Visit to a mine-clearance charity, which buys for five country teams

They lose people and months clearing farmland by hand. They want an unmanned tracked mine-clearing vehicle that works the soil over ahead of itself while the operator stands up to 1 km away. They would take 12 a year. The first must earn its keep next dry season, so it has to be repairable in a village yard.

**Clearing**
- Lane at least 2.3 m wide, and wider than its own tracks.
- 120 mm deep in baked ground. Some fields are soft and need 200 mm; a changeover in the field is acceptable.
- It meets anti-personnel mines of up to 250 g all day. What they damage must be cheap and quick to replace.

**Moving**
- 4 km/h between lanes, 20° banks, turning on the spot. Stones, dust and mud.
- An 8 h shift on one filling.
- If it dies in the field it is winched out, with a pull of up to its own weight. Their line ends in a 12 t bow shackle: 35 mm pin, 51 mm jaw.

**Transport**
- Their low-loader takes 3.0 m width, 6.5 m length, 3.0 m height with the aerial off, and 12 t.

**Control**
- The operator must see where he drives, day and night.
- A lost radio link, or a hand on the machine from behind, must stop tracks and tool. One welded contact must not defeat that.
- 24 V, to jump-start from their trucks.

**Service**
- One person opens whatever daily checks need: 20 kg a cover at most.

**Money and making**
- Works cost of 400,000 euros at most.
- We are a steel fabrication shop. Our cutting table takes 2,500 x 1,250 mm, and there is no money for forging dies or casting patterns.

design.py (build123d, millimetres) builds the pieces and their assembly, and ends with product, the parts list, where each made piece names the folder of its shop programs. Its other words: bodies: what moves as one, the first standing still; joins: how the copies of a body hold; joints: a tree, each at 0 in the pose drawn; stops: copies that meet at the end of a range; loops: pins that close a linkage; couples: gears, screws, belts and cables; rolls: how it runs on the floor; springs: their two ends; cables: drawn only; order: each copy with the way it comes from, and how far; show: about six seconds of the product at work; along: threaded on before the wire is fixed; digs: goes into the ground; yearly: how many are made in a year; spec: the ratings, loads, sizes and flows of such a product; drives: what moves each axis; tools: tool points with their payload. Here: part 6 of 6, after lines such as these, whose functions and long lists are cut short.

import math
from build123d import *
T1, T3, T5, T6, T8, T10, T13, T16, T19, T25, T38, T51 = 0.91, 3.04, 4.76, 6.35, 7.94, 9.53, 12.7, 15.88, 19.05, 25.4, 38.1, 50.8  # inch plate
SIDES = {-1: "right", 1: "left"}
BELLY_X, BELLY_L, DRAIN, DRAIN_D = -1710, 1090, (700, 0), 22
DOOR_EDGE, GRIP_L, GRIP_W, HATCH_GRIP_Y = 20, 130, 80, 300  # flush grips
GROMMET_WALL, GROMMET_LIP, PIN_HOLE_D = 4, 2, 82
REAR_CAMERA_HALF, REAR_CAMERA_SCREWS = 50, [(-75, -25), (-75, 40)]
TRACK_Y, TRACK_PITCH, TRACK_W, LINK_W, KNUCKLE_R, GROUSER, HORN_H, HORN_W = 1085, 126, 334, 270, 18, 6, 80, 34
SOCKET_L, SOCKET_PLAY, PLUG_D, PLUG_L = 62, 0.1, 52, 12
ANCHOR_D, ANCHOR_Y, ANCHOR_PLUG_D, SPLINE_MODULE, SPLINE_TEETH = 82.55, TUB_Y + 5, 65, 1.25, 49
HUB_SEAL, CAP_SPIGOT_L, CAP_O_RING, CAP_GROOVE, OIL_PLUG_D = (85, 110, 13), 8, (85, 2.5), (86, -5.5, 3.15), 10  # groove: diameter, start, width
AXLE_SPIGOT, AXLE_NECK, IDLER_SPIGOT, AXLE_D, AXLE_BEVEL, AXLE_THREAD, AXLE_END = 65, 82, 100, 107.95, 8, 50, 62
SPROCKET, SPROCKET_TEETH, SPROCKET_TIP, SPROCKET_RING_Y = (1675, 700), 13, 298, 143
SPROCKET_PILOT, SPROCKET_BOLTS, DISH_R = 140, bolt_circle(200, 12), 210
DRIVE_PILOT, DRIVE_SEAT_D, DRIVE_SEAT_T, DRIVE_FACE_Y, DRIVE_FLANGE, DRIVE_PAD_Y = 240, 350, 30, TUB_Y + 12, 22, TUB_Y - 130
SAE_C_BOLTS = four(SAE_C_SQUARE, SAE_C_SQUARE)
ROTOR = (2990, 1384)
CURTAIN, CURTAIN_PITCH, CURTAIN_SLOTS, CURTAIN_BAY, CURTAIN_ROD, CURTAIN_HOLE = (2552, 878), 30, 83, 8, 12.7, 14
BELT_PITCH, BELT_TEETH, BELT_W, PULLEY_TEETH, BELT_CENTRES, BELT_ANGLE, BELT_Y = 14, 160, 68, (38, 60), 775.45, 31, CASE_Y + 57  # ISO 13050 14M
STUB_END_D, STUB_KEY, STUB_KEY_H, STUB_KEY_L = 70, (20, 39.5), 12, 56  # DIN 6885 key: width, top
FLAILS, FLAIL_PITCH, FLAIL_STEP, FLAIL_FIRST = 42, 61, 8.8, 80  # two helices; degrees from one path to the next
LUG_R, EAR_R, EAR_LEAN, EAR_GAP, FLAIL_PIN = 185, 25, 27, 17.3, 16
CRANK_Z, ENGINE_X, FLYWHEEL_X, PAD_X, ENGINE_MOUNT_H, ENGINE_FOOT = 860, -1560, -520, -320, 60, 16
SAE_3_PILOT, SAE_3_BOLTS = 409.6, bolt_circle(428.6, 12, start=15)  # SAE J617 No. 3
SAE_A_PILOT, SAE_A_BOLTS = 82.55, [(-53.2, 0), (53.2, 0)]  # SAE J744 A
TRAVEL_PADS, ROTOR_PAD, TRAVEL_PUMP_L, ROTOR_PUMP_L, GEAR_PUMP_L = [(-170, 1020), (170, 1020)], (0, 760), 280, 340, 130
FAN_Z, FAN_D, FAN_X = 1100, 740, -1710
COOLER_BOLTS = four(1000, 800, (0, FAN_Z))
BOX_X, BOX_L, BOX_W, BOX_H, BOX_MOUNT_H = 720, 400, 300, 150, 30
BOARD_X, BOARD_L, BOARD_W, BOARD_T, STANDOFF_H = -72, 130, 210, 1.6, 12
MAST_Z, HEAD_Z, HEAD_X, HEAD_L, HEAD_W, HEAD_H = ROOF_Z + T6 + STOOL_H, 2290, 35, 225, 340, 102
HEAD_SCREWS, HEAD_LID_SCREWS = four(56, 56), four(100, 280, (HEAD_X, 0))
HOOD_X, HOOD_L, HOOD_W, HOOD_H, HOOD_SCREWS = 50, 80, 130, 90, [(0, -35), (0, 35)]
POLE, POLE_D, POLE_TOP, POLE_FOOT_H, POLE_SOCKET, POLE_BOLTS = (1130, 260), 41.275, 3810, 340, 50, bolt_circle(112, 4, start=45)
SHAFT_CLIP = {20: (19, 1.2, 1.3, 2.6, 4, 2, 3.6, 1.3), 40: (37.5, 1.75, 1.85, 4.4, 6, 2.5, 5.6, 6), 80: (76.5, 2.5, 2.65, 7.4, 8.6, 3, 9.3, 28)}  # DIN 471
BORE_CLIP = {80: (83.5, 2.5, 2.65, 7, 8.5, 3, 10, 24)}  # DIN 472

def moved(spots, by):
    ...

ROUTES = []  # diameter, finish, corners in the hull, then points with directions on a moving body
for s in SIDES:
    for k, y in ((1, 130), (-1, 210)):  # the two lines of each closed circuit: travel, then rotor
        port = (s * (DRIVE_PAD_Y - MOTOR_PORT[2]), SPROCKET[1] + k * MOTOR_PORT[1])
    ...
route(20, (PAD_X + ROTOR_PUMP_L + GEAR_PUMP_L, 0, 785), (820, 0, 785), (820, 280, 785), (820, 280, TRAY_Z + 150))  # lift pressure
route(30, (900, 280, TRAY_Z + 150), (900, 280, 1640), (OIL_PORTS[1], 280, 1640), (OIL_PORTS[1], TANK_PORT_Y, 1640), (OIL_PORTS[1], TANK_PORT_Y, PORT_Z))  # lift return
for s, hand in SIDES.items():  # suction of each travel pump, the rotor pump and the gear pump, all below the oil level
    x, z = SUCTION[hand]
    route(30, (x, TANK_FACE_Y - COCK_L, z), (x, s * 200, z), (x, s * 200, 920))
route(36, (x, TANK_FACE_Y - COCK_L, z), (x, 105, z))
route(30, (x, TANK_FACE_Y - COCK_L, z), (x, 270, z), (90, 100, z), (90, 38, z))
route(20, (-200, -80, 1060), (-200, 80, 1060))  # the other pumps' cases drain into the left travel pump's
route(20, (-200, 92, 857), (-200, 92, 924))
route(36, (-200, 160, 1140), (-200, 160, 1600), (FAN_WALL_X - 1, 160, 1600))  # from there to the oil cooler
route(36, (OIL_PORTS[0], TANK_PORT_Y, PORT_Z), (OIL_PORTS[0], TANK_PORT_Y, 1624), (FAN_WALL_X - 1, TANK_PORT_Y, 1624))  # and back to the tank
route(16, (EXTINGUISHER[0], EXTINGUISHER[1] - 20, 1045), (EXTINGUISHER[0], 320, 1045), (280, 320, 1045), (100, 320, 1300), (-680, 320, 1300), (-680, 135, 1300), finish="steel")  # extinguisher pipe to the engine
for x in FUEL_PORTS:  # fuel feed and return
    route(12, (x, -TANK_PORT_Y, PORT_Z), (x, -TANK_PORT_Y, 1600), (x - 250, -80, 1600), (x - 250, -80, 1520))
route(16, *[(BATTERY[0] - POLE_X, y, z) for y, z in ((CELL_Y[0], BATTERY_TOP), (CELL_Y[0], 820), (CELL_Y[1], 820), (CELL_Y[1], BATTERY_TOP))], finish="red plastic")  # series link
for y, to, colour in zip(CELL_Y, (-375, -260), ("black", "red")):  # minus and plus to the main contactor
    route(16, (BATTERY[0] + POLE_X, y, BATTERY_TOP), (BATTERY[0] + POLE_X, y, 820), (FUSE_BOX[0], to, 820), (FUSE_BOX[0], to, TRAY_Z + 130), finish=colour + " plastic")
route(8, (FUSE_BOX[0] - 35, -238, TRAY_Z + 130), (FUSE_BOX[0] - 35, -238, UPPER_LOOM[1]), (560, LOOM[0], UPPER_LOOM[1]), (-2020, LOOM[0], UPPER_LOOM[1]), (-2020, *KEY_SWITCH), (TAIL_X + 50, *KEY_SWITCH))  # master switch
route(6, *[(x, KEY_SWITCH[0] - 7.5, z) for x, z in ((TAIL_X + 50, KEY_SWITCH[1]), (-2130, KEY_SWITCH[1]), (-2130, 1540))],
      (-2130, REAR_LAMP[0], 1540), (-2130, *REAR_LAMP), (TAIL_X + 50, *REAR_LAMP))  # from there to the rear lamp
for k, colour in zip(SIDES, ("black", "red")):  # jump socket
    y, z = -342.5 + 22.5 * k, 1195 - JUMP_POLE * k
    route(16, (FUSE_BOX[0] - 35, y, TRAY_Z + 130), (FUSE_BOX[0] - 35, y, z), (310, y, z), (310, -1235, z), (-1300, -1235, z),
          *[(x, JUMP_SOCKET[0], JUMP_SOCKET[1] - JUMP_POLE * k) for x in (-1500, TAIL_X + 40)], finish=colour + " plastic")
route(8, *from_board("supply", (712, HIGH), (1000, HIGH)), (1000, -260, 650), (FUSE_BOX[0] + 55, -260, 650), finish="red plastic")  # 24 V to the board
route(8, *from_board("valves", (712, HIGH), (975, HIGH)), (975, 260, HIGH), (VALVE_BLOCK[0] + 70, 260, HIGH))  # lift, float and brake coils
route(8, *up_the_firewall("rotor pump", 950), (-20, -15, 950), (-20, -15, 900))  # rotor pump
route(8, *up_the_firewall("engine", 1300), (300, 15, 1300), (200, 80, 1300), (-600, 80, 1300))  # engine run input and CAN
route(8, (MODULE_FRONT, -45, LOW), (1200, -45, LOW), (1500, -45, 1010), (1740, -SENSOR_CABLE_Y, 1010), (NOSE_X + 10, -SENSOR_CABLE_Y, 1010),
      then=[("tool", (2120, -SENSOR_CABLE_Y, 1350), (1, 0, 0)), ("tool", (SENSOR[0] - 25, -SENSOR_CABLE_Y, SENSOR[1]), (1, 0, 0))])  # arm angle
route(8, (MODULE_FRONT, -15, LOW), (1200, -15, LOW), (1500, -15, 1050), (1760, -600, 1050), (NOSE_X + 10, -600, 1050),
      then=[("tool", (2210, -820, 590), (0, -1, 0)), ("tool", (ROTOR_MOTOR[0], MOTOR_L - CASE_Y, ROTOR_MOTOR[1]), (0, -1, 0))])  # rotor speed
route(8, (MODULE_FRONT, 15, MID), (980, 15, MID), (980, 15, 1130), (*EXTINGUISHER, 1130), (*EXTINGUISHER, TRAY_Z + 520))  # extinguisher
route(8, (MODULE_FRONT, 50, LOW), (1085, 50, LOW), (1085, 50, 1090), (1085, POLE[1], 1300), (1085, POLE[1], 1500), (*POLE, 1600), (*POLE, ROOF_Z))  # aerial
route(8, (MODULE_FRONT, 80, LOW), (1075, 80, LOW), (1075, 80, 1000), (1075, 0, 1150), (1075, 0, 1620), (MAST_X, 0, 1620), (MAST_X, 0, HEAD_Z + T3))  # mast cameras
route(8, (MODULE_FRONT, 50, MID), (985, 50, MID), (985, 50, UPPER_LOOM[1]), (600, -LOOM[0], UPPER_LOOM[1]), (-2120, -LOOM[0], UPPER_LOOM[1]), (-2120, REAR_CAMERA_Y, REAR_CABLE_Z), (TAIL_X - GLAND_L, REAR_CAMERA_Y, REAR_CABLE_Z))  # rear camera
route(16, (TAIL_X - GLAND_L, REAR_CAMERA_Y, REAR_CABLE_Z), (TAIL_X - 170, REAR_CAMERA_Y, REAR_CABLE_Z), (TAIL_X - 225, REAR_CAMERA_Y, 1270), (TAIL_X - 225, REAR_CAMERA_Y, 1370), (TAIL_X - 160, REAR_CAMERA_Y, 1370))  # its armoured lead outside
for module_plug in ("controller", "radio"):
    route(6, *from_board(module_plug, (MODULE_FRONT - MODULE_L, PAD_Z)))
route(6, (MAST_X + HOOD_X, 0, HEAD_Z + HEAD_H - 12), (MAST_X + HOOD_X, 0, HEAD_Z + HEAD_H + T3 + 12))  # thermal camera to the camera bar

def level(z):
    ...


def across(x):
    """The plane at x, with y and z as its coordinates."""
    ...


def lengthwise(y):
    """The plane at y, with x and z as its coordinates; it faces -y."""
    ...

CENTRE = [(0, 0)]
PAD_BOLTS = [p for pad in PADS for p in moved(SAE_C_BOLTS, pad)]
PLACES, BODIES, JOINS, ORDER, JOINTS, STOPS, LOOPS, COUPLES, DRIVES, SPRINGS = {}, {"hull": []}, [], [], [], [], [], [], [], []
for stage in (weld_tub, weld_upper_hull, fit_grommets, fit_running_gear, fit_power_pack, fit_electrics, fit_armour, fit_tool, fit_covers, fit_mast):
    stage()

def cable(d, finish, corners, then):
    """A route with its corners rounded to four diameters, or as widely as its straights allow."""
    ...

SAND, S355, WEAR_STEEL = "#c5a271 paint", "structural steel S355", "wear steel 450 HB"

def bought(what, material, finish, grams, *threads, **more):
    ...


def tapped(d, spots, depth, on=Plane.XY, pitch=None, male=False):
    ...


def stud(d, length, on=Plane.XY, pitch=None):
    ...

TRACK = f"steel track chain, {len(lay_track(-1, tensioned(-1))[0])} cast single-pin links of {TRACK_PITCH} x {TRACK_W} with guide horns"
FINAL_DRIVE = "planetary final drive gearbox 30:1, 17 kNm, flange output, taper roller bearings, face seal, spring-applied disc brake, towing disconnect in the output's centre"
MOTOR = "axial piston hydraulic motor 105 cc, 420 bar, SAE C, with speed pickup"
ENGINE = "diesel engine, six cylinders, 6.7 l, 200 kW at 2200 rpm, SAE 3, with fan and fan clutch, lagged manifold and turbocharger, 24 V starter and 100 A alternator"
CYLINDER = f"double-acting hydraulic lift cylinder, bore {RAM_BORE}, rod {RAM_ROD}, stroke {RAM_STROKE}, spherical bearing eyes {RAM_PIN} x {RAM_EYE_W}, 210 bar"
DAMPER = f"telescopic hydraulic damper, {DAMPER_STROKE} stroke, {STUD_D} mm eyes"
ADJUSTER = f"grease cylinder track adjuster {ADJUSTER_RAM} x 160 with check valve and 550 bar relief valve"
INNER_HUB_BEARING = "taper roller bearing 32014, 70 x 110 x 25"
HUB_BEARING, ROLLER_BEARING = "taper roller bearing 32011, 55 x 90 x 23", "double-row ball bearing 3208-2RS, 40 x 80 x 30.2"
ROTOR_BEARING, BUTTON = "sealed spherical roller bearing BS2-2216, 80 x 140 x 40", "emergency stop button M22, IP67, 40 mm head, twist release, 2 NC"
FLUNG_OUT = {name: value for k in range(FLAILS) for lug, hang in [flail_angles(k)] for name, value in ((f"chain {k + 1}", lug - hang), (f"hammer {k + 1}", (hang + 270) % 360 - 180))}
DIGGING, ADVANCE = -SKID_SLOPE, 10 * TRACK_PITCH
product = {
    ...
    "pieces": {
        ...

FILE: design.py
        **{f"Button screw {size}": {"bought": f"ISO7380 {size}", "finish": SAND} for size in ("M10x16", "M10x20")},
        **{f"Circlip {d}": bought(f"shaft circlip DIN 471 {d} x {t}, groove {seat} x {width}", "spring steel", "blackened steel", grams) for d, (seat, t, width, *_, grams) in SHAFT_CLIP.items()},
        **{f"Bore circlip {d}": bought(f"bore circlip DIN 472 {d} x {t}, groove {seat} x {width}", "spring steel", "blackened steel", grams) for d, (seat, t, width, *_, grams) in BORE_CLIP.items()},
        "Wheel bolt": {"bought": "ISO4017 M16x70", "finish": SAND},
        "Transport lock bolt": {"bought": "ISO4017 M20x40", "finish": SAND},
        "Stub screw": {"bought": "ISO4762 M12x40"},
        "Board screw": {"bought": "ISO4762 M3x6"},
        "Jack screw": {"bought": "ISO4026 M12x50"},
        "Washer M16": bought("large washer ISO 7093 17 x 50 x 3, 300 HV", "steel", SAND, 41),
        "Dome nut": {"bought": "DIN1587 M12", "finish": SAND},
        "Cap O-ring": {"bought": "ORING {}x{}".format(*CAP_O_RING)},
        "Oil plug": bought("taper screw plug DIN 906 M10 x 1", "steel", SAND, 4, stud(OIL_PLUG_D, -8, pitch=1)),
        "Shim ring": bought("pack of shim rings 50 x 78 x 3", "steel", "steel", 66),
        "Locating ring": bought("bearing locating ring 127 x 140 x 4", "steel", "steel", 84),
        "Door grip": bought(f"weld-in recessed grip {GRIP_L} x {GRIP_W}", "aluminium", SAND, 160),
        "Intake screen": bought("slotted screen sheet 456 x 386 x 1.5, slots 3 wide", "aluminium", "aluminium", 330),
        "Pole set screw": {"bought": "ISO4026 M8x8"},
        "Hatch spacer": bought("spacer ring 11 x 16 x 3.5", "steel", "zinc steel", 2.9),
        "Lid spacer": bought("spacer ring 5.5 x 8 x 3.5", "steel", "zinc steel", 0.7),
        "Drain plug": bought("screw plug DIN 908 M22 x 1.5", "steel", SAND, 55, stud(DRAIN_D, -14, pitch=1.5)),
        "Drain valve": bought("self-draining plug M22 x 1.5 with float ball", "steel", SAND, 50, stud(DRAIN_D, -14, pitch=1.5)),
        "Nut M16": {"bought": "ISO7040 M16"},
        "Clamp collar": bought("slit clamp collar 12.7 x 28 x 11, with its screw", "steel", "blackened steel", 43),
        "Armour bolt": bought("dome-head hexagon armour bolt M12 x 22, class 10.9", "steel", SAND, 265, stud(12, -22)),
        "Flail screw": bought("shoulder screw ISO 7379 16 x 30, M12, class 12.9, with locking patch", "steel", "blackened steel", 100, stud(12, -18, level(-T13 - EAR_GAP))),
        "Hammer pin": bought("slotted spring pin ISO 8752 16 x 45", "spring steel", "blackened steel", 41),
        "Stub key": bought(f"parallel key DIN 6885 A {STUB_KEY[0]} x {STUB_KEY_H} x {STUB_KEY_L}", "steel C45", "steel", 97),
        "Axle nut": bought("self-locking slotted shaft nut M50 x 1.5", "steel", "steel", 150, tapped(AXLE_THREAD, CENTRE, 11, pitch=1.5)),
        **{name: bought(f"cup plug DIN 443 {d}", "steel", SAND, grams)  # sold 0.3 oversize and drawn as fitted
           for name, d, grams in (("Cup plug", PLUG_D, 58), ("Anchor plug", ANCHOR_PLUG_D, 83), ("Rod hole plug", CURTAIN_HOLE, 3))},
        "Arm bush": bought("flanged bronze bush 70 x 80 x 53, self-lubricating, with wiper", "bronze", "bronze", 650),
        "Pivot bush": bought("flanged bronze bush 50 x 60 x 30, self-lubricating, with wiper", "bronze", "bronze", 360),
        "Bearing cup": bought(HUB_BEARING, "bearing steel 100Cr6", "ground steel", 160),
        "Bearing cone": bought(HUB_BEARING, "bearing steel 100Cr6", "ground steel", 400),
        "Inner bearing cup": bought(INNER_HUB_BEARING, "bearing steel 100Cr6", "ground steel", 230),
        "Inner bearing cone": bought(INNER_HUB_BEARING, "bearing steel 100Cr6", "ground steel", 610),
        "Roller bearing outer ring": bought(ROLLER_BEARING, "bearing steel 100Cr6", "ground steel", 310),
        "Roller bearing inner ring": bought(ROLLER_BEARING, "bearing steel 100Cr6", "ground steel", 290),
        "Rotor bearing outer ring": bought(ROTOR_BEARING, "bearing steel 100Cr6", "ground steel", 1100),
        "Rotor bearing inner ring": bought(ROTOR_BEARING, "bearing steel 100Cr6", "ground steel", 1300),
        "Hub seal": bought("cassette hub seal 85 x 110 x 13 with three dirt lips and its own running sleeve, nbr", "rubber", "black rubber", 150),
        "Rotor seal": bought("rotary shaft seal 90 x 110 x 12, type A, nbr", "rubber", "black rubber", 80),
        "Bump stop": bought("rubber bump stop 58 x 50, stud M12", "rubber", "black rubber", 220, stud(12, -20)),
        "Damper tube": bought(DAMPER, "steel", SAND, 2600),
        "Damper rod": bought(DAMPER, "steel", SAND, 1500),
        "Adjuster barrel": bought(ADJUSTER, "steel", SAND, 6400),
        "Adjuster rod": bought(ADJUSTER, "steel", "chrome", 3100, stud(16, -25, across(0))),
        "Right track": bought(TRACK, "cast steel", "#6f5a44 paint", 680000),
        "Left track": bought(TRACK, "cast steel", "#6f5a44 paint", 680000),
        "Final drive case": bought(FINAL_DRIVE, "ductile iron", SAND, 88000, tapped(12, SAE_C_BOLTS, 24, level(DRIVE_PAD_Y - DRIVE_FACE_Y))),
        "Final drive output": bought(FINAL_DRIVE, "steel", SAND, 21000, tapped(16, SPROCKET_BOLTS, -23)),
        "Final drive sun shaft": bought(FINAL_DRIVE, "steel", "steel", 4000),
        "Motor case": bought(MOTOR, "cast iron", "dark grey paint", 27000),
        "Motor shaft": bought(MOTOR, "steel", "steel", 2100),
        "Motor pulley": bought("timing pulley 14M, 38 teeth, for a 68 belt, flanged, with taper clamp bush 2517, bore 35 with keyway", "ductile iron", "blackened steel", 10500),
        "Rotor pulley": bought("timing pulley 14M, 60 teeth, for a 68 belt, with taper clamp bush 3020, bore 70 with keyway", "ductile iron", "blackened steel", 15500),
        "Rotor belt": bought(f"timing belt 14M, carbon cord, {BELT_W} wide, endless, {BELT_TEETH * BELT_PITCH} long, {BELT_TEETH} teeth, 130 kW on 38 teeth at 1100 rpm", "rubber", "black rubber", 1200),
        "Flail chain": bought("flail chain 13 mm, grade 80, five links, the end links long", "hardened steel", "blackened steel", 860),
        "Curtain chain": bought("link chain 7 x 45, five links", "mild steel", "#4d453c paint", 205),
        "Cylinder barrel": bought(CYLINDER, "steel", SAND, 13000),
        "Cylinder rod": bought(CYLINDER, "steel, hard chromed", "chrome", 11000),
        "Angle sensor": bought("inclinometer, CAN, 24 V 1 W, IP69K", "aluminium", "black plastic", 180),
        "Diesel engine": bought(ENGINE, "cast iron", "#3f5a48 paint", 580000, tapped(10, SAE_3_BOLTS, -22, across(0))),
        "Engine fan": bought(ENGINE, "PA6-GF30", "black plastic", 6000),
        "Engine mount": bought("captive engine mount, rubber in a steel bell, 350 kg, snubbed at 5 mm each way, fail-safe to 6 g, stud M16", "steel", "zinc steel", 2400, stud(16, 42, level(ENGINE_MOUNT_H))),
        "Cooler": bought("radiator and oil cooler pack 1120 x 1020 with fan ring", "aluminium", "aluminium", 95000, tapped(10, moved(COOLER_BOLTS, (0, -FAN_Z)), -20, across(0))),
        "Pump gearbox": bought("pump drive, SAE 3 to three SAE C pads, step-up 1.2, 250 kW, with feet", "cast iron", "grey paint", 135000, tapped(12, PAD_BOLTS, -24, across(PAD_X - FLYWHEEL_X))),
        "Travel pump": bought("variable axial piston pump 68 cc, closed circuit with charge pump and filter, 420 bar, SAE C, two coils 24 V 18 W", "cast iron", "dark grey paint", 48000),
        "Rotor pump": bought("variable axial piston pump 100 cc, closed circuit with charge pump and filter, 420 bar, SAE C, cross-port reliefs, two coils 24 V 18 W", "cast iron", "dark grey paint", 92000, tapped(10, SAE_A_BOLTS, -22, across(ROTOR_PUMP_L))),
        "Gear pump": bought("gear pump 19 cc, 210 bar, SAE A", "aluminium", "aluminium", 4500),
        "Air cleaner": bought("two-stage air cleaner, 18 m3/min, on feet", "steel", "black paint", 14000),
        "Silencer": bought("spark-arresting silencer 300 x 600, on feet", "stainless steel", "stainless steel", 22000),
        "Exhaust clamp": bought("exhaust band clip 86 to 91", "stainless steel", "stainless steel", 150),
        "Exhaust bellows": bought("exhaust bellows 88.9 with cuff and spigot, takes up 15 mm", "stainless steel", "stainless steel", 700),
        "Tank cock": bought("weld-in ball valve DN32 with hose tail", "mild steel", "steel", 600),
        "Drain cock": bought("weld-in drain ball valve DN32 with cap", "mild steel", "steel", 750),
        "Tank gasket": bought("flange gasket 150 x 210 x 2, eight holes, aramid fibre and nbr", "fibre", "green plastic", 55),
        "Flag clip": bought("band clip 40 to 43", "stainless steel", "stainless steel", 35),
        "Tank fitting": bought("weld-in tank fitting G1 with dip tube", "mild steel", "steel", 1350),
        "Filler cap": bought("weld-in filler neck 70 with breather cap and dipstick", "mild steel", "black paint", 850),
        "Battery": bought("valve-regulated AGM starter battery 12 V 70 Ah, EN 50342 L3", "PP", "black plastic", 20500),
        "Fuse box": bought("main contactor and fuse box 24 V 250 A", "PA6", "black plastic", 2200),
        "Key switch": bought("master key switch M22, IP67, 24 V 10 A", "brass", "nickel", 120, stud(22, -14, pitch=1.5)),
        "Rear lamp": bought("LED work lamp 24 V 15 W, 1500 lm, 60 degrees, IP69K, neck M22 x 1.5", "aluminium", "black paint", 450, stud(22, -14, pitch=1.5)),
        "Jump socket": bought("jump-start socket 24 V, two poles for 70 mm2, with sealing cap, and its lead with two clamps", "PA6", "black plastic", 600),
        "Cable pair grommet": bought("rubber grommet, two bores 16, hole 91, panel 5, epdm", "rubber", "black rubber", 78),
        **{f"{word} {d}": bought(f"rubber grommet, bore {d}, hole {d + 2 * GROMMET_WALL}, panel {t:.0f}, epdm", "rubber", "black rubber", round(0.02 * (d + 4) * (t + 6)))
           for word, t, sizes in (("Grommet", T5, (8, 16, 20, 30)), ("Hull grommet", T13, (8, 16, 30))) for d in sizes},
        "Blanking plug": bought("closed rubber grommet, hole 82, panel 10, epdm", "rubber", "black rubber", 95),
        "Head grommet": bought("rubber grommet, bore 6, hole 16, panel 3, epdm", "rubber", "black rubber", 2),
        "Pole cap": bought("round tube plug for 41 x 2 tube", "PE", "black plastic", 9),
        "Valve block": bought("hydraulic valve block: lift, float, load holding and brake release, four coils 24 V 18 W", "steel", "zinc steel", 24000),
        "Extinguisher": bought("automatic fire extinguisher 6 kg, 24 V release, on its foot", "steel", "red paint", 11000),
        "Box mount": bought("rubber buffer mount 40 x 30 M8, stud 23 mm and tapped hole", "rubber", "black rubber", 85, stud(8, -23), tapped(8, CENTRE, -10, level(BOX_MOUNT_H))),
        "Standoff": bought("hexagon standoff M3 x 12, stud 6", "brass", "brass", 2.6, stud(3, -6), tapped(3, CENTRE, -7, level(STANDOFF_H))),
        "Vehicle controller": bought("mobile machine controller, two CAN buses, senses the hull's tilt, 24 V 8 W", "aluminium", "aluminium", 800),
        "Radio": bought("control and video radio with encoder, range 2 km, 24 V 25 W", "aluminium", "black paint", 550),
        "Cable gland": bought("cable gland M16 x 1.5, for 5 to 10 mm", "brass", "nickel", 25, stud(16, -8, pitch=1.5)),
        "Stop button body": bought(BUTTON, "PA6", "yellow plastic", 45, stud(22, -14, pitch=1.5)),
        "Stop button head": bought(BUTTON, "PA6", "red plastic", 14),
        "Rear camera": bought("armoured rear camera 24 V 5 W, for 1 lux and more", "aluminium", SAND, 2400, *[tapped(10, REAR_CAMERA_SCREWS, s * 20, lengthwise(s * REAR_CAMERA_HALF)) for s in SIDES]),
        "Camera bar": bought("driving camera unit with four lenses, 24 V 15 W", "aluminium", "black plastic", 4200, tapped(6, HEAD_SCREWS, 14, level(T3)), tapped(6, HEAD_LID_SCREWS, -14, level(HEAD_H))),
        "Thermal camera": bought("thermal camera 24 V 4 W", "aluminium", "#10141f plastic", 700, tapped(6, HOOD_SCREWS, 14)),
        "Aerial foot": bought("vehicle aerial base with spring and socket", "steel", SAND, 4200, tapped(8, [(0, POLE_FOOT_H - POLE_SOCKET / 2)], -6.3, across(27))),
        "Flag": bought("flag 720 x 410 with sleeve and ties", "fabric", "#f08a1d fabric", 45),
    },
    "bodies": BODIES,
    "joins": JOINS,
    "joints": JOINTS,
    "stops": STOPS,
    "loops": LOOPS,
    "couples": COUPLES,
    "springs": SPRINGS,
    "drives": DRIVES,
    "tools": [{"on": "Drum-1", "at": [ROTOR[0], 0, ROTOR[1]], "payload_kg": 0}],
    "rolls": {"along": [1, 0, 0], "wheels": []},  # only the tracks touch the ground
    "digs": [f"{name}-{k + 1}" for name in ("Hammer", "Hammer pin", "Flail chain") for k in range(FLAILS)],

    # Rails: 24 V from two batteries in series and the 100 A alternator, through the main contactor, which the key switch closes, and the fuses. Starter: two leads of 70 mm2.
    #   Jump socket: two more, on the contactor's battery side. Rear lamp: 0.6 A from the key switch, so it is lit whenever the machine is live.
    #   Control rail: 24 V, 15 A fuse, 2 x 2.5 mm2 to the board, whose 10 A fuse feeds controller (0.4 A), radio with cameras (2 A) and stop rail.
    #   Stop rail: 24 V, 4 A with five coils on, behind the board's two force-guided relays in series. Each relay's coil runs through one contact of both stop
    #   buttons and through a link-good transistor of its own, so a button or a lost link drops every coil and the engine's run input.
    #   The rail stays off until the operator's reset, which needs both relays released; the controller reads back both contacts.
    # Board outputs, 0.75 A each: left and right travel pump and rotor pump, forward and back (one four-core cable a pump);
    #   lift, lower, float and brake release (one eight-core cable to the valve block); engine run with CAN (one cable).
    # Controller inputs, one cable each: two travel speed pickups, rotor speed pickup, arm angle sensor; its output fires the extinguisher.
    # Radio: aerial, mast cameras, rear camera.
    # Oil: a suction hose to each pump, two hoses to each motor and cylinder, one to each brake; case oil goes from motor to pump to cooler to tank.
    # Hoses and looms are clipped to the plates every 400; clips and end fittings aren't drawn
    "cables": [cable(*r) for r in ROUTES],
    "order": ORDER,
    "show": [
        {"move": {"rotor": 270, **FLUNG_OUT}, "seconds": 1},
        {"move": {"rotor": 900, "lift": DIGGING, "curtain": -DIGGING}, "seconds": 1.5, "steady": True},
        {"move": {"rotor": 1890, "roll": ADVANCE, **{f"sprocket {hand}": 360 * ADVANCE / TRACK_PITCH / SPROCKET_TEETH for hand in SIDES.values()}}, "seconds": 2.5, "steady": True},
        {"move": {"rotor": 2520, "lift": 0, "curtain": 0}, "seconds": 1.5, "steady": True},
    ],
    "spec": {"grams": 10_000_000, "size": [5780, 2850, 3810], "volts": 24},
}
